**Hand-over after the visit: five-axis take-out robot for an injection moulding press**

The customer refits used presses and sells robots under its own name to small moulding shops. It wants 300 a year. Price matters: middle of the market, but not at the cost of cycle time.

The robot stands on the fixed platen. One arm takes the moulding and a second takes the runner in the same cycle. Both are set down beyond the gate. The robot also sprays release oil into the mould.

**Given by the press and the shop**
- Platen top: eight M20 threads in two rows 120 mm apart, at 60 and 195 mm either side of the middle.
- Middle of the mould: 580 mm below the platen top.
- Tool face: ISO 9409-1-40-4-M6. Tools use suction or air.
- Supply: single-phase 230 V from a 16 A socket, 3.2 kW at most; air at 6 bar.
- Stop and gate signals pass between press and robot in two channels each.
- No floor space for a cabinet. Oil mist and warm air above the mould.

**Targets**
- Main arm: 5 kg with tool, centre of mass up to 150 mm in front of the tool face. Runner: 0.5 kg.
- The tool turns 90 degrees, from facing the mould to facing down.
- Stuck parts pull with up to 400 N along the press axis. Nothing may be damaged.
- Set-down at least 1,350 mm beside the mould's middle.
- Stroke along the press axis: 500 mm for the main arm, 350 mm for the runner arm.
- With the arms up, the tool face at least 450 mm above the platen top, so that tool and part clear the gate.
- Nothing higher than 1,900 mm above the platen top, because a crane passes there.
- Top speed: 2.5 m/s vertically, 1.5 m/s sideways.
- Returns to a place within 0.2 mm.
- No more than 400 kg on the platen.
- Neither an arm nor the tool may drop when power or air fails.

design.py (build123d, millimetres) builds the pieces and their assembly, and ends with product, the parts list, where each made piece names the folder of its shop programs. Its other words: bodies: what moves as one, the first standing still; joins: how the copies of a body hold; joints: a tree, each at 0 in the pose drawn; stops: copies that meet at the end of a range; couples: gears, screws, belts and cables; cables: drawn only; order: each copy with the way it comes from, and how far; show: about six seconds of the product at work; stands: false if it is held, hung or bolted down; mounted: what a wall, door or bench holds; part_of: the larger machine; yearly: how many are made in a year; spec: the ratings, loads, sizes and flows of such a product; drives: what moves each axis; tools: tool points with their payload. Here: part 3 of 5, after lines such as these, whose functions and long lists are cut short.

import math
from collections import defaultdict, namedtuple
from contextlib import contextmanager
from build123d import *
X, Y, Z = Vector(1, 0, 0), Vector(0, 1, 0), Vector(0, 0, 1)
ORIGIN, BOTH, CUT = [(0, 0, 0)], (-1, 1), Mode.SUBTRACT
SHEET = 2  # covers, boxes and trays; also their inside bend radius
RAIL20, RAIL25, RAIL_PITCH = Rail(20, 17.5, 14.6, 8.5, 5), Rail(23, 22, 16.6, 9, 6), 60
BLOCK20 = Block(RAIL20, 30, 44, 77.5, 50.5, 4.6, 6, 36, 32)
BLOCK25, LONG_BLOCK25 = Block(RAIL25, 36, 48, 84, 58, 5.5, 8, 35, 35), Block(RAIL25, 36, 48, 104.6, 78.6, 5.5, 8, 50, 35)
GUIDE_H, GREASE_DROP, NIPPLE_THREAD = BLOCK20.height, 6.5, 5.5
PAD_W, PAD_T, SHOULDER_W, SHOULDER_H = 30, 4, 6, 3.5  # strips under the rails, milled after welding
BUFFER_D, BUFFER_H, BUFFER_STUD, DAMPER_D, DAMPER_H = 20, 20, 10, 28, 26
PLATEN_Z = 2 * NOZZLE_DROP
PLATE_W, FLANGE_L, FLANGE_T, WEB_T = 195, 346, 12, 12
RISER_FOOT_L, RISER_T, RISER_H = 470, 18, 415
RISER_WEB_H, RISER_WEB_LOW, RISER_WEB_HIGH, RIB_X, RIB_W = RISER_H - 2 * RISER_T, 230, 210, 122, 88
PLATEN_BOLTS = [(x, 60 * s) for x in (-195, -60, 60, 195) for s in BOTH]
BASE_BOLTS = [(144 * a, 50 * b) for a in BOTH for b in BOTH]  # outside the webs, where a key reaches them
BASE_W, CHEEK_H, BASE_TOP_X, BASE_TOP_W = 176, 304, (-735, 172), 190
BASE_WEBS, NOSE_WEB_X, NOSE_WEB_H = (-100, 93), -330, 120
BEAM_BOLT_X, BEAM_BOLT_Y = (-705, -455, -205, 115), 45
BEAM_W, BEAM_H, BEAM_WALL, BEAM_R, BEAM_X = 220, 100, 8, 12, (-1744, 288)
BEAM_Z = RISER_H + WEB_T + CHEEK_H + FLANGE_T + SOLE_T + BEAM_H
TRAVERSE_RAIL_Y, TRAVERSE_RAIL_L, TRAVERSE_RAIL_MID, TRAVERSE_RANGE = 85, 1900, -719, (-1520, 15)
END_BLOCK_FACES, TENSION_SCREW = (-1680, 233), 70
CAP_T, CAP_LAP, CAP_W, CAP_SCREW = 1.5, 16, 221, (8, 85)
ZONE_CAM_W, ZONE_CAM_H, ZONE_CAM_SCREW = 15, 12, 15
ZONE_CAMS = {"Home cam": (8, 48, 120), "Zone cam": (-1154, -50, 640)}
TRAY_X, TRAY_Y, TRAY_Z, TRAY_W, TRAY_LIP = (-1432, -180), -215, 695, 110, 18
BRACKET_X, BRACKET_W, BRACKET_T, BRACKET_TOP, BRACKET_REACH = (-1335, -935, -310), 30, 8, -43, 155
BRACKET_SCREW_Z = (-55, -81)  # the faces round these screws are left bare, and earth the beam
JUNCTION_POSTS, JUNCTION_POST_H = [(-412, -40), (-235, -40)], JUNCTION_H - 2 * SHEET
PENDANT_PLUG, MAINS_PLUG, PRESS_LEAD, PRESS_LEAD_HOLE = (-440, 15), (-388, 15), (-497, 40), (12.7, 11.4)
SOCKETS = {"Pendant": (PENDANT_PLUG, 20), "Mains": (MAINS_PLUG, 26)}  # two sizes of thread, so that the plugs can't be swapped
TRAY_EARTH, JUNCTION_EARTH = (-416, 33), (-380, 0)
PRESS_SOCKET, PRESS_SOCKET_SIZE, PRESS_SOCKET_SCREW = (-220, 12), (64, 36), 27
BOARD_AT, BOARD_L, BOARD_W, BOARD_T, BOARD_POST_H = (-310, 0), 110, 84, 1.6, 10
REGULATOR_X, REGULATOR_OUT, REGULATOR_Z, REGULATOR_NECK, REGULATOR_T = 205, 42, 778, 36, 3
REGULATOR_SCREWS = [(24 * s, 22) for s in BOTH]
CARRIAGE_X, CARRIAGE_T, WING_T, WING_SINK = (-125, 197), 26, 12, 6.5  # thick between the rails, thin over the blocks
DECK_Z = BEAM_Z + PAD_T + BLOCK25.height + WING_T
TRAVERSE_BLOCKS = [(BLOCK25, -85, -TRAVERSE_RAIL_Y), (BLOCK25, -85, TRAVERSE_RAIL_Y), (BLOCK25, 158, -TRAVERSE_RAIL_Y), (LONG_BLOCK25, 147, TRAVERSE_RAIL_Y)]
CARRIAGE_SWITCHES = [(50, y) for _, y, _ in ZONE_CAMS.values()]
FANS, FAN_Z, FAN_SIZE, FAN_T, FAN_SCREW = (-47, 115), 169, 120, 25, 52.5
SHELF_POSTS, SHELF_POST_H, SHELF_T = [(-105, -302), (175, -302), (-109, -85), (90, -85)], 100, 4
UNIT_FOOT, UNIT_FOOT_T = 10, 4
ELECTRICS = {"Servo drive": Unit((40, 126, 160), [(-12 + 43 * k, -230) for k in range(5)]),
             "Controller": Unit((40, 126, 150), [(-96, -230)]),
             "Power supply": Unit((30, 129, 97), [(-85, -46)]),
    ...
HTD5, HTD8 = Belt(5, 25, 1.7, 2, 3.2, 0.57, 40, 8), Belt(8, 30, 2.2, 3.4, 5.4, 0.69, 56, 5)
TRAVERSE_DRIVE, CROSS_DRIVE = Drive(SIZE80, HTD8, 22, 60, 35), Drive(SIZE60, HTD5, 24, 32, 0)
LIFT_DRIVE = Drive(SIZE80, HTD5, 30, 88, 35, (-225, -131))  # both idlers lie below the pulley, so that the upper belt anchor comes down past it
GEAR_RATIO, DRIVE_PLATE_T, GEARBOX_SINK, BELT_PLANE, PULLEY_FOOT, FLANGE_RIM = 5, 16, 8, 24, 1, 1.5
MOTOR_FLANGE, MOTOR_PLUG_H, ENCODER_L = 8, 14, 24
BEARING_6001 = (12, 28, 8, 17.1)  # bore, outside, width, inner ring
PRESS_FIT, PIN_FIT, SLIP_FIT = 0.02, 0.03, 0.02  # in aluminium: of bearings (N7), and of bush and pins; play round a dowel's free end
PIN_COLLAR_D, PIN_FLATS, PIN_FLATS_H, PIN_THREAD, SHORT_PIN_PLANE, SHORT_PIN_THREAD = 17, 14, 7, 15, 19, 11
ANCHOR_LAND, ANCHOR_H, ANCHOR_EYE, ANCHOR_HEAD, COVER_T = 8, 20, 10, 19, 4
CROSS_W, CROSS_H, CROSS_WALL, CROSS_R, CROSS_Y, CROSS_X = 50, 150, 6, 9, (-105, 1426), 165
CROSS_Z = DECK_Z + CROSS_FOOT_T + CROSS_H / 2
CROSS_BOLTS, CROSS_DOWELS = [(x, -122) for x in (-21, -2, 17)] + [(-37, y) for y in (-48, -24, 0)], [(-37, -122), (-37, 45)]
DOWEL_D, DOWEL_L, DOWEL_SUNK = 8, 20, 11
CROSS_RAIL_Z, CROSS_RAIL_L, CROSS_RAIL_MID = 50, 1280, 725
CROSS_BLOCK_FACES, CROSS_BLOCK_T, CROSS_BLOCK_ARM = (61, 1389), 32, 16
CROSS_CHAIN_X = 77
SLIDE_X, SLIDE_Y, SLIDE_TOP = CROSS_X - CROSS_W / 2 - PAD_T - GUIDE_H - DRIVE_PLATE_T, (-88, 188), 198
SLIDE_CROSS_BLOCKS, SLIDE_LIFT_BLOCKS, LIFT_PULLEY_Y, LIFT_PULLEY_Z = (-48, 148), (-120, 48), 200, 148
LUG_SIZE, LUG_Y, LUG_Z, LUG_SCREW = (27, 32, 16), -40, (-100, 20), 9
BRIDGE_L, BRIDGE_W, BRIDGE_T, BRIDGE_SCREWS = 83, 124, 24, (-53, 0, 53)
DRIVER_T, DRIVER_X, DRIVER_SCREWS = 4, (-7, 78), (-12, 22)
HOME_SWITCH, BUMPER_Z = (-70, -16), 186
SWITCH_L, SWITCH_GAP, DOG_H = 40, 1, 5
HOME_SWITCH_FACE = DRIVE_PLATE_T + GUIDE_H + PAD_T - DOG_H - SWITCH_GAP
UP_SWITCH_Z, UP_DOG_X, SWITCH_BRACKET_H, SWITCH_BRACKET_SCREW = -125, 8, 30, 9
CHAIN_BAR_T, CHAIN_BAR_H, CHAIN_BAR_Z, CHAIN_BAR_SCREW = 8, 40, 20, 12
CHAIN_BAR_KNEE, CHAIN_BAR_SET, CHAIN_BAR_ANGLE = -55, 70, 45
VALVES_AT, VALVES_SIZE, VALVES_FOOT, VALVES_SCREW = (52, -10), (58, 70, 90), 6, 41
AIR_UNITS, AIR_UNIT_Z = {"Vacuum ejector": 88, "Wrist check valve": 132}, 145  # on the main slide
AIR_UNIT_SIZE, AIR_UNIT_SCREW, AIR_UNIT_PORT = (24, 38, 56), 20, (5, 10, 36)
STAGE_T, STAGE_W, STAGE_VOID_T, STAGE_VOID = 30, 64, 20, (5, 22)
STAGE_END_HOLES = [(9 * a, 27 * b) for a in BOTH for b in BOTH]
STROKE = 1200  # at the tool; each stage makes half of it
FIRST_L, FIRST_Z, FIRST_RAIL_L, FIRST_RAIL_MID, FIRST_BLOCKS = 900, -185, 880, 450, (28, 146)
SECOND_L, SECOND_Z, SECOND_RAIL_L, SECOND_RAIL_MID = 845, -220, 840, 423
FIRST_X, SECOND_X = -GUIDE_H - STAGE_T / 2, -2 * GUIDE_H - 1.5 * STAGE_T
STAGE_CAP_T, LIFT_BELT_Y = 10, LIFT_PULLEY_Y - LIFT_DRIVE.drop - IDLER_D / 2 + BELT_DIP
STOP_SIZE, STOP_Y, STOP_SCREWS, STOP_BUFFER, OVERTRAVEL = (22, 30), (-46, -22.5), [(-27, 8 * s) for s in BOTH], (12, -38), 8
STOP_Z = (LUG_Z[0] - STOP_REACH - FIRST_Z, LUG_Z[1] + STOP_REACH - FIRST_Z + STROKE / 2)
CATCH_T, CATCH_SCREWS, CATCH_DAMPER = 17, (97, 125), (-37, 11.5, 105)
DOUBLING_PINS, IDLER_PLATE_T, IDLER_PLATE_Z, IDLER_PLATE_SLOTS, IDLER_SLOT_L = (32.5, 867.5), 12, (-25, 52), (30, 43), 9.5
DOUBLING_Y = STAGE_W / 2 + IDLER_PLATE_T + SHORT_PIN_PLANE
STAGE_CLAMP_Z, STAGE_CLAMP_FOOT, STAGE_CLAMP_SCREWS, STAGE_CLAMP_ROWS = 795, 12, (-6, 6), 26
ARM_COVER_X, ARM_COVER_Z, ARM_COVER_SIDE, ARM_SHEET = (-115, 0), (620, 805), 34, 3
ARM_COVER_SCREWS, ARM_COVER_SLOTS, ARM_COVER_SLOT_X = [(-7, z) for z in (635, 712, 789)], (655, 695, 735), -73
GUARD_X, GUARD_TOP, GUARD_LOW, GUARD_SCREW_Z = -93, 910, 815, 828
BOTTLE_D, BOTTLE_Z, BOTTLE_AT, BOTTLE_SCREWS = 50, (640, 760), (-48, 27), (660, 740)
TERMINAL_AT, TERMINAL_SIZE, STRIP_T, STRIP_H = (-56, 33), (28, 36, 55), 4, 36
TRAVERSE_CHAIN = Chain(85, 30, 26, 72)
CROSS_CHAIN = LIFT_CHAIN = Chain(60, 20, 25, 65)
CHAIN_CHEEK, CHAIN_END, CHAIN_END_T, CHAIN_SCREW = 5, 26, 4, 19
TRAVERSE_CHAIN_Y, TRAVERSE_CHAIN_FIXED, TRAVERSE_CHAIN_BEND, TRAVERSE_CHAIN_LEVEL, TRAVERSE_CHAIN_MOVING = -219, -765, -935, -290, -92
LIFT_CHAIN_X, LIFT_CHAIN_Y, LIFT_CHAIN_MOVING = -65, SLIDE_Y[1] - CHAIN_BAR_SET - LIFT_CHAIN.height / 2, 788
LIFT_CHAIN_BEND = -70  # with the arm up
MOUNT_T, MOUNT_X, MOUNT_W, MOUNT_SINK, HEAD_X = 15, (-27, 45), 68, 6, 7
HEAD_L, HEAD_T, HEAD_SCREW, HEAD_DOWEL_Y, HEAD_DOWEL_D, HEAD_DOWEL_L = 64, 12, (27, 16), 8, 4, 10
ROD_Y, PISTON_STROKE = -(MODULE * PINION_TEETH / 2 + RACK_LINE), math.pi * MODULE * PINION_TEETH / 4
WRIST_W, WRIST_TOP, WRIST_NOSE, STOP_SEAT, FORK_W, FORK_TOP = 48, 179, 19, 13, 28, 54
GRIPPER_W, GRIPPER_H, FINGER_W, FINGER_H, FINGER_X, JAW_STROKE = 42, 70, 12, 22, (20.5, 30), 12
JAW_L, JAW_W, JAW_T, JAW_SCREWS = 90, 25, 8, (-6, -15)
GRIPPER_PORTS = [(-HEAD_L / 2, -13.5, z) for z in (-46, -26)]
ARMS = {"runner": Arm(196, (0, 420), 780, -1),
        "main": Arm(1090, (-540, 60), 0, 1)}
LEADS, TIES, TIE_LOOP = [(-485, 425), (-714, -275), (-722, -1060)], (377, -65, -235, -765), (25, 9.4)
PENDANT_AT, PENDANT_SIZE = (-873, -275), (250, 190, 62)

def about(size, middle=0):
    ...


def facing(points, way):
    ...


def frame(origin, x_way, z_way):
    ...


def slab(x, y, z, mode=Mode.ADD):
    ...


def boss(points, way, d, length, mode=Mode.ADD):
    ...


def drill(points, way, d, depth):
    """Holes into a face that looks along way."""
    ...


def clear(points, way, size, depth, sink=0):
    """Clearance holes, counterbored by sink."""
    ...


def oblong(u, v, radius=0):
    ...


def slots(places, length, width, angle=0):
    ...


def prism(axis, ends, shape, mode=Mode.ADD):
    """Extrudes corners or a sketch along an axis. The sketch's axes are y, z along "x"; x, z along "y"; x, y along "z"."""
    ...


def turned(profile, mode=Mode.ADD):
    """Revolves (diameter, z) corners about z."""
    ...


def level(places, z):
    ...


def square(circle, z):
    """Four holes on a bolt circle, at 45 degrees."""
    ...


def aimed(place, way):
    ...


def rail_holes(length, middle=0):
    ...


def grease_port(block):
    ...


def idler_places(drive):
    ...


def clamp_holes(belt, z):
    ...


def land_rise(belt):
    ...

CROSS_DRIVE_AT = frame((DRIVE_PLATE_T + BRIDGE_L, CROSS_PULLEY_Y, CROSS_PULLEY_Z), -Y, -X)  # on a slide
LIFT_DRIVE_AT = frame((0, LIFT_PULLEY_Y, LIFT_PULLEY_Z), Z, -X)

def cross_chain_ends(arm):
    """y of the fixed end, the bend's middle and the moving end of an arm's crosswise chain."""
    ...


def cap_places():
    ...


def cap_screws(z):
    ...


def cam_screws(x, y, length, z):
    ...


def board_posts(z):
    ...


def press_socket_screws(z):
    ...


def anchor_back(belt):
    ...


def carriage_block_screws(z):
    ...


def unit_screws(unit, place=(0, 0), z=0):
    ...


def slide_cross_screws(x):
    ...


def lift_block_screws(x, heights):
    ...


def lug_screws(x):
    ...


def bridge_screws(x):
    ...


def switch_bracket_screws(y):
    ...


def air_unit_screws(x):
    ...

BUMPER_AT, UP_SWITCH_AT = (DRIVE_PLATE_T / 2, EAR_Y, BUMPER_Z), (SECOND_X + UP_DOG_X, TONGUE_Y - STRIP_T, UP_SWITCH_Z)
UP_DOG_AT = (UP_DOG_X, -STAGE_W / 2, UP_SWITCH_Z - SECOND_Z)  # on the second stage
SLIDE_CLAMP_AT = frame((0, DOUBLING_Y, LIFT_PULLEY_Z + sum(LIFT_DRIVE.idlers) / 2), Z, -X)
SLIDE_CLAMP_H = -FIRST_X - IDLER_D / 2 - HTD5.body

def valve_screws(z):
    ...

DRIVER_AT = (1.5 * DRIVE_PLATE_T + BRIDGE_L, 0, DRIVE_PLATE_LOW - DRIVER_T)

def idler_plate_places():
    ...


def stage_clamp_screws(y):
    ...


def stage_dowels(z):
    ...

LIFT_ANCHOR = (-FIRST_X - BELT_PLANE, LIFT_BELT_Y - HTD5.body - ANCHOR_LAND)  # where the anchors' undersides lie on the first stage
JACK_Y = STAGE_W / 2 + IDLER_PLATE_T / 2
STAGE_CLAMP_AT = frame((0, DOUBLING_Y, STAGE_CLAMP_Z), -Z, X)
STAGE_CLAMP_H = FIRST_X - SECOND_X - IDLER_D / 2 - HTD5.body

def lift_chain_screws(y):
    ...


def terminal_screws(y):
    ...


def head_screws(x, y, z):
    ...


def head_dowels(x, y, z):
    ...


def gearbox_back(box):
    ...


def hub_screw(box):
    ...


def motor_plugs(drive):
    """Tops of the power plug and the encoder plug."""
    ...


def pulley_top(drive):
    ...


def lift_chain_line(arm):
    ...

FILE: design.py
def make_energy_chain(chain, line):
    half, high, inside = chain.pitch / 2 - 1.5, chain.height / 2 - 0.5, chain.width - 2 * CHAIN_CHEEK
    with BuildPart() as link:
        prism("z", about(chain.width), [(-half, -3), (3 - half, -high), (half - 3, -high), (half, -3), (half, 3), (half - 4, high), (4 - half, high), (-half, 3)])
        slab(about(chain.pitch), about(chain.height), about(inside), CUT)
        for s in BOTH:
            slab(about(12), (s * high, s * (high - 2.5)), about(inside))
    free = line.length - 2 * CHAIN_END
    count, tip = int(free / chain.pitch), CHAIN_END / 2 / line.length
    stations = [(CHAIN_END + free * (k + 0.5) / count) / line.length for k in range(count)]
    web = [[tuple(line @ t + Z.cross(line % t) * (s * (high - 3.5)))[:2] for t in [tip] + stations + [1 - tip]] for s in BOTH]
    with BuildPart() as whole:
        for s in BOTH:
            prism("z", (s * (inside / 2 + 0.5), s * (inside / 2 + 2.5)), web[0] + web[1][::-1])
        with Locations(*[frame(line @ t, line % t, Z) for t in stations]):
            add(link.part)
        drill([line @ t + Vector(CHAIN_END - 7, 0, chain.width / 2) for t in (0, 1)], Z, 6, chain.width)
    return whole.part


# ---------------------------------------------------------------- Bought: electrics and pneumatics

def make_unit(name):
    """A unit on the shelf: case, terminal row or plugs on top, cooling grooves, and two feet."""
    unit = ELECTRICS[name]
    wide, long, high = unit.size
    with BuildPart() as case:
        slab(about(wide), about(long), (0, high - 8))
        slab(about(wide - 8), about(long - 6), (0, high))
        for k in (-1, 0, 1):
            slab(about(wide), about(2, k * long / 4), (high - 8, high), CUT) if long > wide else slab(about(2, k * wide / 4), about(long), (high - 8, high), CUT)
        for z in range(20, high - 30, 14):
            slab((wide / 2 - 4, wide / 2), about(long), (z, z + 7), CUT)
        for x, y, _ in unit_screws(unit):
            slab(about(UNIT_FOOT, x), about(UNIT_FOOT, y), (UNIT_FOOT_T, high), CUT)
        clear(unit_screws(unit), -Z, 4, UNIT_FOOT_T)
    return case.part


def make_fan():
    with BuildPart() as fan:
        prism("z", (0, FAN_T), oblong(about(FAN_SIZE), about(FAN_SIZE), 6))
        boss(ORIGIN, Z, FAN_SIZE - 3, FAN_T, CUT)
        boss(ORIGIN, Z, 44, FAN_T)
        slab(about(FAN_SIZE - 1), about(5), (FAN_T - 3, FAN_T))
        with Locations(*[Rot(0, 0, 360 * k / 7) * Pos(37, 0, 11) * Rot(35, 0, 0) for k in range(7)]):
            Box(38, 26, 1.5)
        drill([(a * FAN_SCREW, b * FAN_SCREW, 0) for a in BOTH for b in BOTH], -Z, 4, FAN_T)
    return fan.part


def make_round_socket(thread):
    with BuildPart() as socket:
        turned([(0, -14), (thread, -14), (thread, 0), (thread + 5, 0), (thread + 5, 3), (20, 3), (20, 22), (0, 22)])  # with a shroud over its contacts
    return socket.part


def make_round_plug(thread):
    with BuildPart() as plug:
        turned([(0, -46), (thread - 7, -46), (thread - 5, -34), (thread - 2, -32), (thread - 2, -14), (thread + 5, -12), (thread + 5, 0), (thread, 0), (thread, -9), (0, -9)])
    return plug.part


def make_dust_cap():
    thread = SOCKETS["Mains"][1]
    with BuildPart() as cap:
        turned([(thread, 0), (thread + 4, 0), (thread + 4, 14), (8, 16), (6, 21), (0, 21), (0, 11), (thread, 11)])
    return cap.part


def make_press_socket():
    long, wide = PRESS_SOCKET_SIZE
    with BuildPart() as socket:
        prism("z", (-4, 0), oblong(about(long), about(wide), 3))
        prism("z", (-22, 0), oblong(about(long - 20), about(wide - 2), 3))
        slab(about(30), about(wide - 12), (-29, 16))
        clear([(s * PRESS_SOCKET_SCREW, 0, 0) for s in BOTH], Z, 4, 4)
    return socket.part


STRAIN_RELIEF_BUSH_HOLE = 12.7  # panel hole, diameter
STRAIN_RELIEF_BUSH_FLATS = 11.4  # panel hole, across its two flats
STRAIN_RELIEF_BUSH_PANEL = 2.4  # thickest panel; the thinnest is 0.8
STRAIN_RELIEF_BUSH_HEAD = 15.7  # head, largest width
STRAIN_RELIEF_BUSH_HEAD_T = 6.6  # head stands out from the panel
STRAIN_RELIEF_BUSH_LENGTH = 16.5  # length in all
STRAIN_RELIEF_BUSH_CORD_W = 7.2  # cord width
STRAIN_RELIEF_BUSH_CORD_H = 7.2  # cord height; equal to the width if round


def make_strain_relief_bush_bushing():
    tail, corner = STRAIN_RELIEF_BUSH_LENGTH - STRAIN_RELIEF_BUSH_HEAD_T, min(STRAIN_RELIEF_BUSH_CORD_W, STRAIN_RELIEF_BUSH_CORD_H) / 2 - 0.01
    with BuildPart() as bushing:
        Cylinder(STRAIN_RELIEF_BUSH_HOLE / 2 - 0.1, STRAIN_RELIEF_BUSH_PANEL + 0.1, align=(Align.CENTER, Align.CENTER, Align.MAX))
        with Locations((0, 0, -tail)):
            Cone(STRAIN_RELIEF_BUSH_HOLE / 2 - 0.9, STRAIN_RELIEF_BUSH_HOLE / 2 + 0.5, tail - STRAIN_RELIEF_BUSH_PANEL - 0.1, align=(Align.CENTER, Align.CENTER, Align.MIN))  # snaps behind the panel
        Box(2 * STRAIN_RELIEF_BUSH_HOLE, STRAIN_RELIEF_BUSH_FLATS - 0.2, 2 * STRAIN_RELIEF_BUSH_LENGTH, mode=Mode.INTERSECT)
        with BuildSketch():
            Circle(STRAIN_RELIEF_BUSH_HEAD / 2)
            Rectangle(STRAIN_RELIEF_BUSH_HEAD, STRAIN_RELIEF_BUSH_FLATS + 2.4, mode=Mode.INTERSECT)
        extrude(amount=STRAIN_RELIEF_BUSH_HEAD_T)
        fillet(bushing.faces().sort_by(Axis.Z)[-1].edges(), 0.8)
        with BuildSketch(Plane.XY.offset(-tail)):
            RectangleRounded(STRAIN_RELIEF_BUSH_CORD_W, STRAIN_RELIEF_BUSH_CORD_H, corner)
        extrude(amount=STRAIN_RELIEF_BUSH_LENGTH, mode=Mode.SUBTRACT)
        for y, z in ((0.5, -tail), (-0.5, -0.35 * tail), (0.5, 0.4 * STRAIN_RELIEF_BUSH_HEAD_T)):
            with BuildSketch(Plane.XY.offset(z)):
                with Locations((0, y)):
                    RectangleRounded(STRAIN_RELIEF_BUSH_CORD_W, STRAIN_RELIEF_BUSH_CORD_H, corner)
            extrude(amount=0.4 * tail, mode=Mode.SUBTRACT)  # what stays between are the ridges that bend and grip the cord
        with Locations((0, 0, -tail)):
            Box(2 * STRAIN_RELIEF_BUSH_HOLE, 0.3, tail, align=(Align.CENTER, Align.CENTER, Align.MIN), mode=Mode.SUBTRACT)  # split between the halves
        with Locations((0, 0, 0)):
            Box(STRAIN_RELIEF_BUSH_HEAD, 0.3, STRAIN_RELIEF_BUSH_HEAD_T, align=(Align.MAX, Align.CENTER, Align.MIN), mode=Mode.SUBTRACT)  # the other side of the head is the hinge
    return bushing.part


def make_grommet(hole, wall):
    with BuildPart() as grommet:
        turned([(hole - 3.5, -2), (hole + 0.5, -2), (hole + 2, 0), (hole, 0), (hole, wall), (hole + 4, wall), (hole + 4, wall + 2), (hole - 3.5, wall + 2)])
    return grommet.part


REGULATOR_PORT, GAUGE_PORT = (46, -28), (0, -25, -28)


def make_regulator():
    with BuildPart() as body:
        prism("z", (-54, 0), oblong(about(50), about(50), 7))
        boss(ORIGIN, Z, REGULATOR_NECK, 20)
        boss([(-REGULATOR_PORT[0], 0, REGULATOR_PORT[1])], X, 17, 2 * REGULATOR_PORT[0])  # push-in fittings, G1/4 for a 10 mm hose
        drill([GAUGE_PORT], -Y, 10, 10)
        turned([(0, -102), (32, -102), (32, -99), (24, -95), (24, -62), (40, -62), (40, -54), (0, -54)])  # filter element and baffle
    return body.part


def make_regulator_knob():
    with BuildPart() as knob:
        turned([(0, 20), (35, 20), (34, 58), (30, 62), (0, 62)])
        with Locations(Pos(0, 0, 45)), PolarLocations(18, 10):
            Box(4, 3, 36, mode=CUT)
    return knob.part


def make_filter_bowl():
    with BuildPart() as bowl:
        turned([(0, -154), (13, -154), (13, -144), (9, -144), (9, -136), (34, -134), (46, -124), (46, -54), (40, -54), (40, -122), (0, -130)])
        for turn in (-30, 150):  # sight windows in the guard
            with Locations(Rot(0, 0, turn) * Pos(0, -23, -88)):
                Box(9, 4, 42, mode=CUT)
    return bowl.part


def make_gauge():
    with BuildPart() as gauge:
        turned([(0, -8), (10, -8), (10, 0), (14, 0), (14, 8), (43, 8), (43, 30), (39, 30), (39, 28), (0, 28)])
    return gauge.part


def make_valve_island():
    wide, long, high = VALVES_SIZE
    with BuildPart() as island:
        slab(about(wide), about(2 * VALVES_SCREW + 12), (0, VALVES_FOOT))
        slab(about(wide), about(long), (0, 30))
        for k in range(4):
            slab(about(12, 14.5 * (k - 1.5)), about(long - 4), (0, high))
        clear([(0, s * VALVES_SCREW, 0) for s in BOTH], -Z, 5, VALVES_FOOT)
    return island.part


def air_ports(lines):
    """Inlet and outlet of each line through a unit on the slide."""
    x, y, z = AIR_UNIT_PORT
    return [[(AIR_UNIT_SIZE[0] / 2 + x * (2 * k + 1 - lines), s * y, z) for s in BOTH] for k in range(lines)]


def make_air_unit(lines):
    thick, wide, high = AIR_UNIT_SIZE
    with BuildPart() as unit:
        prism("x", (0, thick), oblong(about(wide), about(high), 2))
        boss([port for line in air_ports(lines) for port in line], -Z, 9, high / 2)  # push-in fittings
        if lines == 1:  # the ejector's silencer and vacuum switch
            boss([(thick / 2, 0, -high / 2)], -Z, 12, 10)
            slab((thick, thick + 8), about(wide - 8), about(24))
        clear([(0, 0, s * AIR_UNIT_SCREW) for s in BOTH], -X, 4, thick)
    return unit.part


def make_terminal_box():
    with BuildPart() as box:
        prism("y", (-TERMINAL_SIZE[1], 0), oblong(about(TERMINAL_SIZE[0]), about(TERMINAL_SIZE[2]), 3))
        drill([(9 * s, 0, 0) for s in BOTH], Y, 4, 8)
    return box.part


def make_silicone_bottle():
    (x, y), (low, high), wall = BOTTLE_AT, BOTTLE_Z, -STAGE_T / 2
    with BuildPart() as bottle:
        boss([(x - 4, y + 6, BOTTLE_SCREWS[0] + 8)], Z, BOTTLE_D + 10, BOTTLE_SCREWS[1] - BOTTLE_SCREWS[0] - 16)
        boss([(x - 4, y + 20, low)], Z, 24, high - low)  # filler cap above, dosing valve below
        slab((x, wall), about(16, y), (BOTTLE_SCREWS[0] + 12, BOTTLE_SCREWS[1] - 12))
        slab((wall - 4, wall), about(16, y), (BOTTLE_SCREWS[0] - 8, BOTTLE_SCREWS[1] + 8))
        clear([(wall, y, z) for z in BOTTLE_SCREWS], X, 4, 4)
    return bottle.part


def make_fitting(profile):
    """Push-in fittings and couplers, with an M5 stud toward -z."""
    with BuildPart() as fitting:
        turned([(2.5, -4), (5, -4), (5, 0), *profile, (2.5, profile[-1][1])])
    return fitting.part


def make_spray_nozzle():
    """An elbow that sprays along x."""
    with BuildPart() as nozzle:
        turned([(0, -4), (5, -4), (5, 0), (9, 0), (9, 16), (0, 16)])
        boss([(0, 0, 11)], X, 6, 24)
        boss([(18, 0, 11)], X, 9, 8)
        drill([(0, 0, -4)], -Z, 2.5, 15)
        drill([(26, 0, 11)], X, 2.5, 26)
    return nozzle.part


def make_flow_control():
    with BuildPart() as valve:
        turned([(0, -3.5), (5, -3.5), (5, 0), (10, 0), (10, 16), (4, 16), (4, 21), (8, 21), (8, 25), (0, 25)])
        boss([(0, 0, 9)], X, 9.6, 20)
        drill([(0, 0, -3.5)], -Z, 2.5, 13)
        drill([(20, 0, 9)], X, 4, 22)
    return valve.part


def make_cylinder_switch():
    with BuildPart() as switch:
        slab((-4, 20), (-5, 0), (-10, 4))
        clear([(0, 0, -6)], Y, 3, 5)
    return switch.part


def make_gripper():
    with BuildPart() as body:
        prism("z", (-GRIPPER_H, 0), oblong(about(HEAD_L), about(GRIPPER_W), 3))
        slab(about(HEAD_L), about(FINGER_W + 0.1), (-GRIPPER_H, 8 - GRIPPER_H), CUT)
        slab(about(HEAD_L), about(FINGER_W + 8.1), (3.95 - GRIPPER_H, 10.05 - GRIPPER_H), CUT)
        drill(head_screws(0, 0, 0), Z, 5, 12)
        drill(head_dowels(0, 0, 0), Z, HEAD_DOWEL_D + SLIP_FIT, 6)
        drill(GRIPPER_PORTS, -X, 5, 6)
    return body.part


def make_gripper_finger():
    with BuildPart() as finger:
        slab(FINGER_X, about(FINGER_W), (-FINGER_H, 6))
        slab((JAW_STROKE + 0.5, FINGER_X[1]), about(FINGER_W + 8), (4, 10))
        slab((-JAW_STROKE - 6, FINGER_X[1]), (0.5, 5), (4, 10))  # its rack, toward the other finger
        slab((0, FINGER_X[1]), (-5.5, 0), (3, 10), CUT)
        clear([(FINGER_X[1], 0, z - 1) for z in JAW_SCREWS], X, 4, FINGER_X[1] - FINGER_X[0])
    return finger.part


PENDANT_SCREEN, PENDANT_STOP, PENDANT_SPLIT = oblong(about(154, -4), about(87, -8)), (62, 64), PENDANT_SIZE[2] - 20  # 7 inches
PENDANT_SWITCH, PENDANT_WHEEL, PENDANT_WHEEL_D = (-95, 62), (101, 26), 46


def pendant_bead(mode):
    for inset, low in ((12, 0), (11, 2)):
        prism("z", (PENDANT_SPLIT + low, PENDANT_SPLIT + 4), oblong(about(PENDANT_SIZE[0] - inset), about(PENDANT_SIZE[1] - inset), 22), mode)


def make_pendant():
    with BuildPart() as back:
        prism("z", (0, PENDANT_SPLIT), oblong(about(PENDANT_SIZE[0]), about(PENDANT_SIZE[1]), 28))
        fillet(back.edges().group_by(Axis.Z)[0], 14)
        pendant_bead(Mode.ADD)
    return back.part


def make_pendant_bezel():
    long, wide, high = PENDANT_SIZE
    with BuildPart() as bezel:
        prism("z", (PENDANT_SPLIT, high), oblong(about(long), about(wide), 28))
        fillet(bezel.edges().group_by(Axis.Z)[-1], 7)
        pendant_bead(CUT)
        prism("z", (high - 5, high), PENDANT_SCREEN, CUT)
        drill(level([PENDANT_STOP, PENDANT_SWITCH], high), Z, 16, 12)
        prism("z", (high - 12, high), slots([(PENDANT_WHEEL[0] + 20, PENDANT_WHEEL[1])], PENDANT_WHEEL_D + 44, PENDANT_WHEEL_D + 4), CUT)
        drill([(*PENDANT_WHEEL, high - 12)], Z, 6, 4)
        boss([(s * 98, y, high) for s, top in zip(BOTH, (30, -10)) for y in range(-54, top, 18)] + [(x, -72, high) for x in range(-40, 41, 20)], Z, 12, 1)  # keys
    return bezel.part


def make_pendant_screen():
    with BuildPart() as screen:
        prism("z", (PENDANT_SIZE[2] - 5, PENDANT_SIZE[2] - 3), PENDANT_SCREEN)
    return screen.part


def make_mode_switch():
    with BuildPart() as switch:
        turned([(0, -10), (16, -10), (16, 0), (28, 0), (28, 5), (0, 5)])
        prism("z", (5, 16), slots([(0, 0)], 27, 8, 90))
    return switch.part


def make_jog_wheel():
    with BuildPart() as wheel:
        turned([(0, -4), (6, -4), (6, 0), (PENDANT_WHEEL_D, 0), (PENDANT_WHEEL_D, 11), (PENDANT_WHEEL_D - 4, 13), (0, 13)])
        with PolarLocations(PENDANT_WHEEL_D / 2, 18):
            Box(2, 2.5, 30, mode=CUT)
    return wheel.part


def make_cable_tie():
    with BuildPart() as tie:
        prism("z", about(4.8), slots([(0, 0)], TIE_LOOP[0] + 2.4, TIE_LOOP[1] + 2.4))
        slab((TIE_LOOP[0] / 2, TIE_LOOP[0] / 2 + 7), about(6), about(7))
        prism("z", about(7), slots([(0, 0)], *TIE_LOOP), CUT)
    return tie.part


def make_stop_button():
    with BuildPart() as button:
        turned([(0, -10), (16, -10), (16, 0), (22, 0), (22, 10), (32, 10), (32, 17), (24, 21), (0, 21)])
    return button.part

# ---------------------------------------------------------------- Where each copy goes, in the order of assembly

PLACES, BODIES, BENCHES = defaultdict(list), defaultdict(list), [[]]
JOINS, JOINTS, STOPS, COUPLES, DRIVES, CABLES, PLUGS = [], [], [], [], [], [], {}


def listed(vector):
    return [round(v, 3) + 0 for v in vector]


class Site:
    """A frame on one of the moving bodies. Places, points and ways are given in it."""

    def __init__(self, place, body):
        self.place, self.body = place, body

    def __call__(self, place=Pos(), body=None):
        return Site(self.place * place, body or self.body)

    def point(self, *point):
        return (self.place * Pos(*point)).position

    def way(self, way):
        return aimed(self.place, way)

    def copy(self, piece, place=Pos()):
        PLACES[piece].append(self.place * place)
        BODIES[self.body].append(f"{piece}-{len(PLACES[piece])}")
        return BODIES[self.body][-1]

    def step(self, names, way, travel=60):
        """way: where it comes from, or a list of moves from its place outward, or how it is laid in place."""
        if isinstance(way, str):
            BENCHES[-1].append({"put": names, "in_place": way})
        elif isinstance(way, list):
            BENCHES[-1].append({"put": names, "path": [listed(self.way(move)) for move in way]})
        else:
            BENCHES[-1].append({"put": names, "from": listed(self.way(way)), "travel": travel})
        return names

    def put(self, piece, place=Pos(), way=Z, travel=60):
        return self.step([self.copy(piece, place)], way, travel)[0]

    def each(self, piece, points, way, travel=30, aside=None):
        return self.step([self.copy(piece, place) for place in facing(points, way)], way if aside is None else [way * travel, aside], travel)

    def screws(self, size, length, points, way, kind="Cap", lock=False):
        return self.each(f"{kind} screw M{size}x{length}" + " with thread lock" * (lock or kind == "Button"), points, way, length + 5)

    def joint(self, name, kind, body, axis, at=(0, 0, 0), **more):
        JOINTS.append({"name": name, "type": kind, "on": self.body, "moves": body, "at": listed(self.point(at)), "axis": listed(self.way(axis)), **more})
        return JOINTS[-1]

    @contextmanager
    def bench(self, name, way, travel=60):
        """What is put within is built aside, and then brought in as one."""
        BENCHES.append([])
        yield
        steps = BENCHES.pop()
        BENCHES[-1].append({"group": name, "steps": steps})
        self.step(["@" + name], way, travel)


def join(how, one, *others):
    JOINS.extend([one, other, how] for other in others)


def fit_rail(site, piece, rail, length, screw):
    site.put(piece)
    site.screws(rail.screw, screw, [(x, 0, rail.height - rail.sink) for x in rail_holes(length)], Z)


def fit_block(site, piece, block, nipple, head=Y):
    """A guide block, with its grease nipple screwed in beforehand."""
    with site.bench(f"{piece.lower()} {len(PLACES[piece]) + 1}", -Z):
        site.put(piece)
        site.put(nipple, frame(grease_port(block), head, -X), -X, 20)


def fit_lift_blocks(site, face, heights):
    """Their angled nipples stand between them, and look toward the traverse beam."""
    for z, s in zip(heights, BOTH):
        fit_block(site(frame((face - GUIDE_H, 0, z), s * Z, X)), "Lift block", BLOCK20, "Angled grease nipple", s * Y)


def fit_bearing(size, inner, outer, place, way, seat):
    rings = [inner.copy(f"Bearing {size} inner ring", place), outer.copy(f"Bearing {size} outer ring", place)]
    outer.step(rings, way, 40)
    join("press", rings[1], seat)
    return rings[0]


def fit_idler(site, name, pin="Idler pin", plane=BELT_PLANE, piece="Idler"):
    """The pin goes in with thread lock, at 26 N m."""
    wheel, width = site(Pos(0, 0, plane), name), BEARING_6001[2]
    site.put(pin, travel=20)
    with site.bench(name, Z, 45):
        idler = wheel.put(piece)
        for z in (-width, 0):
            fit_bearing(6001, wheel(body=site.body), wheel, Pos(0, 0, z), Z, idler)
        wheel.put("Bore circlip", Pos(0, 0, width), travel=15)
    site.put("Circlip", Pos(0, 0, plane + width), travel=15)
    site.joint(name, "hinge", name, Z, (0, 0, plane))
    return idler


def fit_drive(site, name, drive, kind, servo, plugs=Pos()):
    """Gearbox, servo, keyed pulley and two idlers on a plate."""
    box, output, rotor = drive.gearbox, site(body=f"{name} pulley"), site(body=f"{name} rotor")
    _, shaft, sun = site.step([site.copy(f"Gearbox {box.size}"), output.copy(f"Gearbox {box.size} output"), rotor.copy(f"Gearbox {box.size} input")], -Z)
    site.screws(box.screw, 16, square(box.circle, 0), Z)
    motor = site.step([site.copy(servo, plugs), rotor.copy(f"{servo} rotor")], -Z)
    rotor.each("Cap screw M4x12", [hub_screw(box)], Y, 50)
    join("clamp", sun, motor[1])
    site.screws(box.motor_screw, 16, square(box.motor_circle, gearbox_back(box) - MOTOR_FLANGE), -Z)
    pulley = output.put(f"{kind} pulley", travel=40)
    output.put(f"End washer M{box.screw}", Pos(0, 0, pulley_top(drive)), travel=10)
    output.screws(box.screw, 25, [(0, 0, pulley_top(drive) + 2)], Z, lock=True)
    idlers = [fit_idler(site(Pos(place)), f"{name} idler {k}", piece="Traverse idler" if drive.belt is HTD8 else "Idler") for k, place in enumerate(idler_places(drive), 1)]
    site.joint(output.body, "hinge", output.body, Z)
    site.joint(rotor.body, "hinge", rotor.body, Z, (0, 0, gearbox_back(box)))
    PLUGS[name] = [site(plugs).point(point) for point in motor_plugs(drive)]
    return dict(name=name, drive=drive, pulley=pulley, site=site, kind=kind, idlers=idlers, gears=[sun, shaft], motor=motor)


def couple_drive(parts, belt, hand, **rating):
    name, drive = parts["name"], parts["drive"]
    COUPLES.append({"follows": f"{name} pulley", "drive": name, "ratio": round(hand * 360 / (drive.teeth * drive.belt.pitch), 4), "between": [parts["pulley"], belt], "belt": parts["bight"]})
    COUPLES.append({"follows": f"{name} rotor", "drive": f"{name} pulley", "ratio": GEAR_RATIO, "between": parts["gears"], "unit": True})
    COUPLES.extend({"follows": f"{name} idler {k}", "drive": name, "between": [idler, belt], "friction": True} for k, idler in enumerate(parts["idlers"], 1))
    DRIVES.append({"joint": name, "by": parts["motor"], "brake": bool(drive.brake), **rating})


def fit_clamp_plate(site, piece, belt, land, screw=12):
    """The plate seats on metal, and shuts the belt's teeth into their grooves."""
    back = land + land_rise(belt)
    site.put(piece, Pos(0, 0, back), travel=12)
    site.screws(4, screw, clamp_holes(belt, back + COVER_T), Z, lock=True)


def start_belt(ends, piece, belt, anchor="Belt anchor", plate="Clamp plate"):
    """Clamps the first end of a belt; the other stays free."""
    for site in ends:
        site.put(anchor, travel=30)
    name = ends[0].put(piece, Pos(0, 0, ANCHOR_LAND), "threaded")
    fit_clamp_plate(ends[0], plate, belt, ANCHOR_LAND)
    return name


def thread_belt(ends, belt, drives, plate="Clamp plate"):
    """Feeds the free end under the idlers and over the pulley of each drive, and clamps it."""
    for parts in drives:
        parts["bight"] = parts["site"].put(f"{parts['kind']} belt bight", way="threaded")
    fit_clamp_plate(ends[1], plate, belt, ANCHOR_LAND)


def tension_belt(ends, belt, wall, take_up, screws):
    """One screw draws each anchor toward its wall; the second stands off it, and has a lock nut."""
    for site, gap, screw in zip(ends, (0, take_up), screws):
        face = -anchor_back(belt) - gap
        if gap:
            site.put("Nut M8", frame((face, 0, ANCHOR_EYE), Y, X), travel=30)
        site.each("Tension screw" if screw == TENSION_SCREW else f"Cap screw M8x{screw}", [(face - wall, 0, ANCHOR_EYE)], -X, screw + 5)


def fit_chain(site, piece, line, body, bracket="Chain bracket", turn=180, rides=None):
    """Gives the chain's copy, and a point inside its loop that parts the lying run from the travelling one."""
    site.put(bracket, Pos(line @ 0), Y, 20)
    site(Pos(line @ 1) * Rot(turn, 0, 0), body).put(bracket, way=Y, travel=20)
    low, high, middle = line @ 0 + X * 120, line @ 1 - X * 220, line.center(CenterOf.MASS)
    along = (high - low).normalized()
    return site(body=rides).put(piece, way="threaded"), site.point(low + along * along.dot(middle - low))


def fit_switch(site, face, way, nut_at, nut_way):
    site.each("Proximity switch", [face], way, SWITCH_L)
    site.each("Switch nut", [nut_at], nut_way, 28)


def fit_earth(site, sheet, point, way):
    """A flush stud, pressed through the sheet from the point, and the nut for the earth wires' lugs."""
    join("press", sheet, site.put("Earth stud", facing([point], way)[0], -way, 20))
    site.each("Nut M4", [Vector(point) + way * SHEET], way, 15)


SHELF_Z = SHEET + SHELF_POST_H + SHELF_T
TRAVERSE_GAP, CROSS_GAP, LIFT_GAP = 19, 10, 12  # room for lock nut and take-up, with the belts drawn to 500, 350 and 450 N
TRAVERSE_SPAN = END_BLOCK_FACES[1] - END_BLOCK_FACES[0] - 2 * anchor_back(HTD8) - TRAVERSE_GAP
CROSS_SPAN = CROSS_BLOCK_FACES[1] - CROSS_BLOCK_FACES[0] - 2 * anchor_back(HTD5) - CROSS_GAP
LIFT_SPAN = FIRST_L - 2 * anchor_back(HTD5) - LIFT_GAP
BLACK, GREY, RED, PALE, BLUE, GREEN = "black rubber", "#55585c plastic", "#e0442c plastic", "#dcdfe2 plastic", "#2a6fd0 plastic", "#3f9a3a plastic"
BROWN, YELLOW, ORANGE = "#7a4a26 plastic", "#e8c020 plastic", "#e08a20 plastic"

WORLD = Site(Pos(), "frame")
GROUND = WORLD(Pos(0, 0, PLATEN_Z))
BEAM, TRAY = GROUND(Pos(0, 0, BEAM_Z)), GROUND(Pos(0, TRAY_Y, TRAY_Z))
DECK, CROSS = GROUND(Pos(0, 0, DECK_Z), "carriage"), GROUND(Pos(CROSS_X, 0, CROSS_Z), "carriage")
REGULATOR = GROUND(Pos(REGULATOR_X, -BEAM_W / 2 - REGULATOR_OUT, REGULATOR_Z))
TRAVERSE_CHAIN_SITE = GROUND(frame((TRAVERSE_CHAIN_BEND, TRAVERSE_CHAIN_Y, TRAY_Z + SHEET + TRAVERSE_CHAIN.height / 2), -X, Y))


def arm_sites(name):
    arm = ARMS[name]
    slide = GROUND(Pos(SLIDE_X, arm.y, CROSS_Z), f"{name} slide")
    return slide, slide(Pos(FIRST_X, 0, FIRST_Z - arm.lowered / 2), f"{name} first stage"), slide(Pos(SECOND_X, 0, SECOND_Z - arm.lowered), f"{name} second stage")


def cross_chain_site(arm):
    return CROSS(frame((CROSS_CHAIN_X, cross_chain_ends(arm)[1], SHEET + (CROSS_CHAIN.height - CROSS_H) / 2), Y * arm.way, X * arm.way))


def lift_chain_site(name):
    return arm_sites(name)[0](frame((SECOND_X + LIFT_CHAIN_X, LIFT_CHAIN_Y, LIFT_CHAIN_BEND - ARMS[name].lowered / 2), -Z, -X))


WRIST = arm_sites("main")[2](Pos(HEAD_X, -ROD_Y, -MOUNT_T - WRIST_TOP))


def fit_frame():
    """Riser, base and beam are MIG welded in fixtures. Their flanges, soles and rail seats are milled afterwards, and stay bare."""
    foot, web = GROUND.put("Riser foot"), GROUND.put("Riser web", Pos(0, 0, RISER_T))
    ribs = [GROUND.put("Riser rib", Pos(a * RIB_X, b * (WEB_T + RIB_W) / 2, RISER_T), b * Y, 100) for a in BOTH for b in BOTH]
    head = GROUND.put("Riser head", Pos(0, 0, RISER_H - RISER_T))
    join("weld", web, foot, head, *ribs)
    for plate in (foot, head):
        join("weld", plate, *ribs)
    for k, s in enumerate(BOTH):
        GROUND.each("Platen bolt", level(PLATEN_BOLTS[k::2], RISER_T), Z, 60, Y * (100 * s))
    base = GROUND(Pos(0, 0, RISER_H + WEB_T))
    with base.bench("base", Z, 60):
        foot = base.put("Base foot", Pos(0, 0, -WEB_T))
        webs = [base.put("Base web", Pos(x, 0, CHEEK_H)) for x in BASE_WEBS]
        cheeks = [base.put("Base cheek", Pos(0, s * (BASE_W - WEB_T) / 2, 0), s * Y) for s in BOTH]
        nose = base.put("Nose web", Pos(NOSE_WEB_X, 0, CHEEK_H), travel=150)
        top = base.put("Base top", Pos(0, 0, CHEEK_H))
    join("weld", foot, *webs)
    for cheek in cheeks:
        join("weld", cheek, foot, top, nose, *webs)
    base.screws(16, 30, level(BASE_BOLTS, 0), Z)
    with BEAM.bench("traverse beam", Z, 60):
        tube = BEAM.put("Traverse beam")
        pads = [BEAM(frame((TRAVERSE_RAIL_MID, s * TRAVERSE_RAIL_Y, 0), s * X, Z)) for s in BOTH]
        join("weld", tube, *[pad.put("Traverse pad") for pad in pads], *[BEAM.put("Beam sole", Pos(0, s * BEAM_BOLT_Y, -BEAM_H), -Z) for s in BOTH])  # stitched, both edges in turn
        for s in BOTH:
            BEAM.put("Nut bar", Pos(0, s * BEAM_BOLT_Y, BEAM_WALL - BEAM_H), X, 1050)
    for x in BEAM_BOLT_X:
        base.each("Cap screw M12x35", [(x, s * BEAM_BOLT_Y, CHEEK_H) for s in BOTH], -Z, 200, X * math.copysign(200, x))
    for pad in pads:
        fit_rail(pad(Pos(0, 0, PAD_T)), "Traverse rail", RAIL25, TRAVERSE_RAIL_L, 25)
    for piece, cam in ZONE_CAMS.items():
        BEAM.put(piece, Pos(*cam[:2], 0))
        BEAM.screws(5, 12, cam_screws(*cam, ZONE_CAM_H - 6), Z)
    for k, place in enumerate(cap_places(), 1):
        end = BEAM(place)
        with end.bench(f"beam cap {k}", X, 40):
            cap = end.put("Beam cap")
            join("weld", cap, *[end.put("Beam cap side", Pos(0, s * (CAP_W + CAP_T) / 2, 0), s * Y) for s in BOTH])
        end.screws(5, 10, cap_screws(-CAP_T), -Z, "Button")
    with TRAY.bench("chain tray", -Y, 150):
        tray = TRAY.put("Chain tray")
        join("weld", tray, *[BEAM.put("Tray bracket", Pos(x, -BEAM_W / 2, 0), -Z) for x in BRACKET_X])
        fit_earth(TRAY, tray, (*TRAY_EARTH, 0), Z)
        join("press", tray, *TRAY.step([TRAY.copy("Board post", Pos(point)) for point in board_posts(0)], -Z, 20))
        TRAY.put("Relay board", Pos(*BOARD_AT, BOARD_POST_H))
        TRAY.screws(3, 10, board_posts(BOARD_POST_H + BOARD_T), Z)
        for name, (place, _) in SOCKETS.items():
            TRAY.each(f"{name} socket", level([place], SHEET), Z)
            TRAY.each(f"{name} socket nut", level([place], 0), -Z)
        join("press", tray, *TRAY.each("Clinch nut", press_socket_screws(SHEET), Z))
        TRAY.put("Press socket", Pos(*PRESS_SOCKET, 0), -Z)
        TRAY.screws(4, 8, press_socket_screws(-4), -Z, "Button")
        join("snap", tray, TRAY.put("Cord grip", frame((*PRESS_LEAD, 0), X, -Z), -Z))
        TRAY.each("Junction post", level(JUNCTION_POSTS, SHEET), Z)
        TRAY.screws(4, 8, level(JUNCTION_POSTS, 0), -Z, "Button")
    BEAM.screws(6, 16, [(x, -BEAM_W / 2 - BRACKET_T, z) for x in BRACKET_X for z in BRACKET_SCREW_Z], -Y)
    REGULATOR.put("Regulator bracket", Pos(0, REGULATOR_OUT, 0), -Y)
    REGULATOR.screws(6, 10, [(x, REGULATOR_OUT - REGULATOR_T, z) for x, z in REGULATOR_SCREWS], -Y, lock=True)
    gauge = frame(GAUGE_PORT, X, -Y)
    join("snap", *REGULATOR.step([REGULATOR.copy("Filter regulator"), REGULATOR.copy("Regulator knob")], -Z, 80))
    REGULATOR.put("Filter bowl", way=-Z)
    join("press", *REGULATOR.step([REGULATOR.copy("Gauge", gauge), REGULATOR.copy("Gauge dial", gauge * Pos(0, 0, 28))], -Y))
    REGULATOR.put("Regulator nut", Pos(0, 0, REGULATOR_T), travel=80)


def fit_carriage():
    with DECK.bench("carriage", X, 480):
        saddle = DECK.put("Saddle")
        for block, x, y in TRAVERSE_BLOCKS:  # each fitting looks out from under the saddle's nearer end
            seat = DECK(frame((x, y, -WING_T - block.height), X * -math.copysign(1, x), Z))
            fit_block(seat, "Traverse block" if block is BLOCK25 else "Long traverse block", block, "Grease fitting")
        DECK.screws(6, 12, carriage_block_screws(-WING_SINK), Z)
        join("press", saddle, *[DECK.put(pin, Pos(CROSS_X + x, y, -DOWEL_SUNK)) for pin, (x, y) in zip(("Dowel", "Diamond pin"), CROSS_DOWELS)])
        for x, y in CARRIAGE_SWITCHES:
            fit_switch(DECK, (x, y, BEAM_Z - DECK_Z + ZONE_CAM_H + SWITCH_GAP), Z, (x, y, -CARRIAGE_T), -Z)


def fit_slide(name):
    arm, slide, thick = ARMS[name], arm_sites(name)[0], DRIVE_PLATE_T
    with slide.bench(f"{name} slide", Y, CROSS_Y[1] - arm.y + 120):
        slide.put(f"{name.title()} slide")
        fit_lift_blocks(slide, 0, SLIDE_LIFT_BLOCKS)
        for z in LUG_Z:
            slide.put("Stop lug", Pos(0, LUG_Y, z), -X)
        slide.screws(5, 12, lift_block_screws(thick - 9, SLIDE_LIFT_BLOCKS), X)
        slide.screws(5, 16, lug_screws(thick - 9), X)
        for y, way in zip(SLIDE_CROSS_BLOCKS, (Y, -Y)):
            for s in BOTH:
                fit_block(slide(frame((thick + GUIDE_H, y, s * CROSS_RAIL_Z), way, -X)), "Crosswise block", BLOCK20, "Grease nipple")
        slide.screws(5, 12, slide_cross_screws(9), -X)
        fit_switch(slide, (HOME_SWITCH_FACE, *HOME_SWITCH), -X, (thick, *HOME_SWITCH), X)
        slide.put("Switch bracket", way=-Y, travel=20)
        slide.screws(5, 16, switch_bracket_screws(UP_SWITCH_AT[1]), -Y)
        fit_switch(slide, (UP_SWITCH_AT[0], UP_DOG_AT[1] - DOG_H - SWITCH_GAP, UP_SWITCH_Z), -Y, UP_SWITCH_AT, -Y)
        if name == "main":
            for piece, y in AIR_UNITS.items():
                slide.put(piece, Pos(thick, y, AIR_UNIT_Z), X)
            slide.screws(4, 35, air_unit_screws(thick + AIR_UNIT_SIZE[0]), X, lock=True)
        else:
            slide.each("Buffer", [BUMPER_AT], Y)  # keeps the two slides apart


def fit_crosswise_drive(name):
    slide = arm_sites(name)[0]
    with slide.bench(f"{name} crosswise drive", Z, 160):
        slide.put("Drive plate")
        parts = fit_drive(slide(CROSS_DRIVE_AT), f"{name} crosswise", CROSS_DRIVE, "Crosswise", "Servo 400")
        slide.put("Bridge")
        slide.screws(6, 20, bridge_screws(2 * DRIVE_PLATE_T + BRIDGE_L - 7), X)
        slide.put("Chain driver", Pos(DRIVER_AT), -Z)
        slide(Pos(DRIVER_AT)).screws(4, 10, [(0, y, 0) for y in DRIVER_SCREWS], -Z, "Button")
    slide.screws(6, 20, bridge_screws(7), -X)
    slide.put("Valve island", Pos(*VALVES_AT, SLIDE_TOP))
    slide.screws(5, 16, valve_screws(SLIDE_TOP + VALVES_FOOT), Z)
    return parts


def fit_stage_stop(first, end):
    """end: 1 for the upper stop, -1 for the lower."""
    stop = first(Pos(STAGE_T / 2, 0, STOP_Z[end > 0]))
    with stop.bench(f"stage stop {len(PLACES['Stage stop']) + 1}", -Y, 60):
        stop.put("Stage stop")
        stop.each("Buffer", [(*STOP_BUFFER, -end * STOP_SIZE[1] / 2)], -end * Z)
    stop.screws(5, 35, [(STOP_SIZE[0], y, z) for y, z in STOP_SCREWS], X)


def fit_telescope(name):
    arm, (slide, first, second), side = ARMS[name], arm_sites(name), STAGE_T / 2
    lift = fit_drive(slide(LIFT_DRIVE_AT), f"{name} vertical", LIFT_DRIVE, name.title(), "Brake servo 750", Rot(0, 0, -90))
    catch, trailing = first(Pos(0, STAGE_W / 2, 0)), 1 if arm.lowered else -1
    with first.bench(first.body, trailing * Z, FIRST_L):
        first.put("First stage")
        fit_lift_blocks(first, -side, FIRST_BLOCKS)
        first.each("Cap screw M5x10", lift_block_screws(-STAGE_VOID_T / 2, FIRST_BLOCKS), X, 45)
        fit_rail(first(frame((side, 0, FIRST_RAIL_MID), Z, X)), "Lift rail", RAIL20, FIRST_RAIL_L, 20)
        catch.put("Stage catch", way=Y)
        catch.screws(8, 30, [(0, CATCH_T, z) for z in CATCH_SCREWS], Y, lock=True)
        fit_stage_stop(first, trailing)
    fit_stage_stop(first, -trailing)
    for place, end, z, way in zip(idler_plate_places(), ("lower", "upper"), (-STAGE_CAP_T, FIRST_L), (-Z, Z)):
        plate, outside = first(place), z + STAGE_CAP_T * (way.Z > 0)
        plate.put("Idler plate", way=Y)
        plate.screws(5, 20, [(0, IDLER_PLATE_T, slot) for slot in IDLER_PLATE_SLOTS], Y)
        fit_idler(first(frame((0, STAGE_W / 2 + IDLER_PLATE_T, place.position.Z), Z, Y)), f"{name} {end} doubling idler", "Short idler pin", SHORT_PIN_PLANE)
        first.put("Stage cap", Pos(0, 0, z), way)
        first.screws(5, 20, level(STAGE_END_HOLES, outside), way)
        first.screws(5, 25, [(0, JACK_Y, outside)], way, lock=True)  # tensions the doubling belt
    with second.bench(second.body, -Z, GUARD_TOP + 20 - arm.lowered / 2):
        second.put("Second stage")
        fit_rail(second(frame((side, 0, SECOND_RAIL_MID), Z, X)), "Second lift rail", RAIL20, SECOND_RAIL_L, 20)
        second.put("Hose guard", travel=120)
        second.screws(4, 10, [(side + ARM_SHEET, s * STAGE_END_HOLES[-1][1], GUARD_SCREW_Z) for s in BOTH], X, "Button")
        second.screws(5, 10, [UP_DOG_AT], -Y)  # its head is the dog of the arm-up switch
        with second.bench(f"{name} head mount", -Z, 30):
            mount = second.put("Head mount")
            for points, way in ((stage_dowels(-HEAD_DOWEL_L / 2), Z), (head_dowels(HEAD_X, 0, HEAD_DOWEL_L / 2 - MOUNT_T), -Z)):
                join("press", mount, *second.each("Head dowel", points, way))
        second.screws(5, 20, level(STAGE_END_HOLES, MOUNT_SINK - MOUNT_T), -Z, lock=True)
        fit_wrist() if name == "main" else fit_gripper()
        for k, s in enumerate(BOTH):
            second.each("Cap screw M5x25", head_screws(HEAD_X, 0, 0)[2 * k:2 * k + 2], Z, 30, X * (120 * s))
    catch.each("Damper", [CATCH_DAMPER], Z, BUFFER_STUD + 2, Y * 150)
    moving = second.put("Stage clamp", STAGE_CLAMP_AT, -X, 70)
    second.screws(5, 20, stage_clamp_screws(STAGE_W / 2 + STAGE_CLAMP_FOOT), Y)
    fixed = slide.put("Slide clamp", SLIDE_CLAMP_AT, Y, 170)
    doubling = first.put("Doubling belt", frame((0, DOUBLING_Y, DOUBLING_PINS[0]), Z, Y), "threaded")
    fit_clamp_plate(slide(SLIDE_CLAMP_AT), "Clamp plate", HTD5, SLIDE_CLAMP_H, 40)
    fit_clamp_plate(second(STAGE_CLAMP_AT), "Clamp plate", HTD5, STAGE_CLAMP_H)
    ends = [first(frame((*LIFT_ANCHOR, FIRST_L - anchor_back(HTD5)), -Z, Y)), first(frame((*LIFT_ANCHOR, anchor_back(HTD5) + LIFT_GAP), Z, Y))]
    belt = start_belt(ends, "Lift belt", HTD5)
    thread_belt(ends, HTD5, [lift])
    tension_belt(ends, HTD5, STAGE_CAP_T, LIFT_GAP, (20, 35))
    # The first stage makes half of the stroke, and the doubling belt adds as much again
    half = [(arm.lowered - STROKE) / 2, arm.lowered / 2]
    slide.joint(f"{name} vertical", "slide", first.body, Z, (-GUIDE_H / 2, 0, sum(SLIDE_LIFT_BLOCKS) / 2), range=half)
    couple_drive(lift, belt, -1, rated=470, peak=670, speed=1500)
    COUPLES.append({"follows": f"{name} doubling", "drive": f"{name} vertical", "ratio": 1, "between": [moving, fixed], "belt": doubling})
    if name == "main":
        second.put("Silicone bottle", way=-X)
        second.screws(4, 10, [(-side - 4, BOTTLE_AT[1], z) for z in BOTTLE_SCREWS], -X, "Button")
    with second.bench(f"{name} terminal box", -X, 120):
        second.put("Terminal bracket")
        second.put("Terminal box", Pos(TERMINAL_AT[0], STAGE_W / 2, TERMINAL_AT[1]), -Y)
        second.screws(4, 10, terminal_screws(STAGE_W / 2 + STRIP_T), Y, "Button")
    second.screws(5, 12, [(x, STAGE_W / 2 + STRIP_T, TERMINAL_AT[1]) for x in STAGE_CLAMP_SCREWS], Y, "Button")
    bar = slide(Pos(0, SLIDE_Y[1], CHAIN_BAR_Z))
    bar.put("Chain bar", way=-X)
    bar.screws(5, 16, [(DRIVE_PLATE_T / 2, CHAIN_BAR_T, s * CHAIN_BAR_SCREW) for s in BOTH], Y)
    chain, at = fit_chain(lift_chain_site(name), f"{name.title()} lift chain", lift_chain_line(arm), second.body)
    bar.screws(4, 12, [(SECOND_X + LIFT_CHAIN_X + s * CHAIN_SCREW, CHAIN_BAR_T - CHAIN_BAR_SET, 0) for s in BOTH], Y, "Button")
    second.put("Arm cover", way=-Y, travel=40)
    second.screws(4, 10, [(x, -STAGE_W / 2 - ARM_SHEET, z) for x, z in ARM_COVER_SCREWS], -Y, "Button")
    second.screws(4, 8, lift_chain_screws(-STAGE_W / 2 - ARM_SHEET), -Y, "Button")
    WORLD(body=first.body).joint(f"{name} doubling", "slide", second.body, Z, at, range=half, flexes=chain)
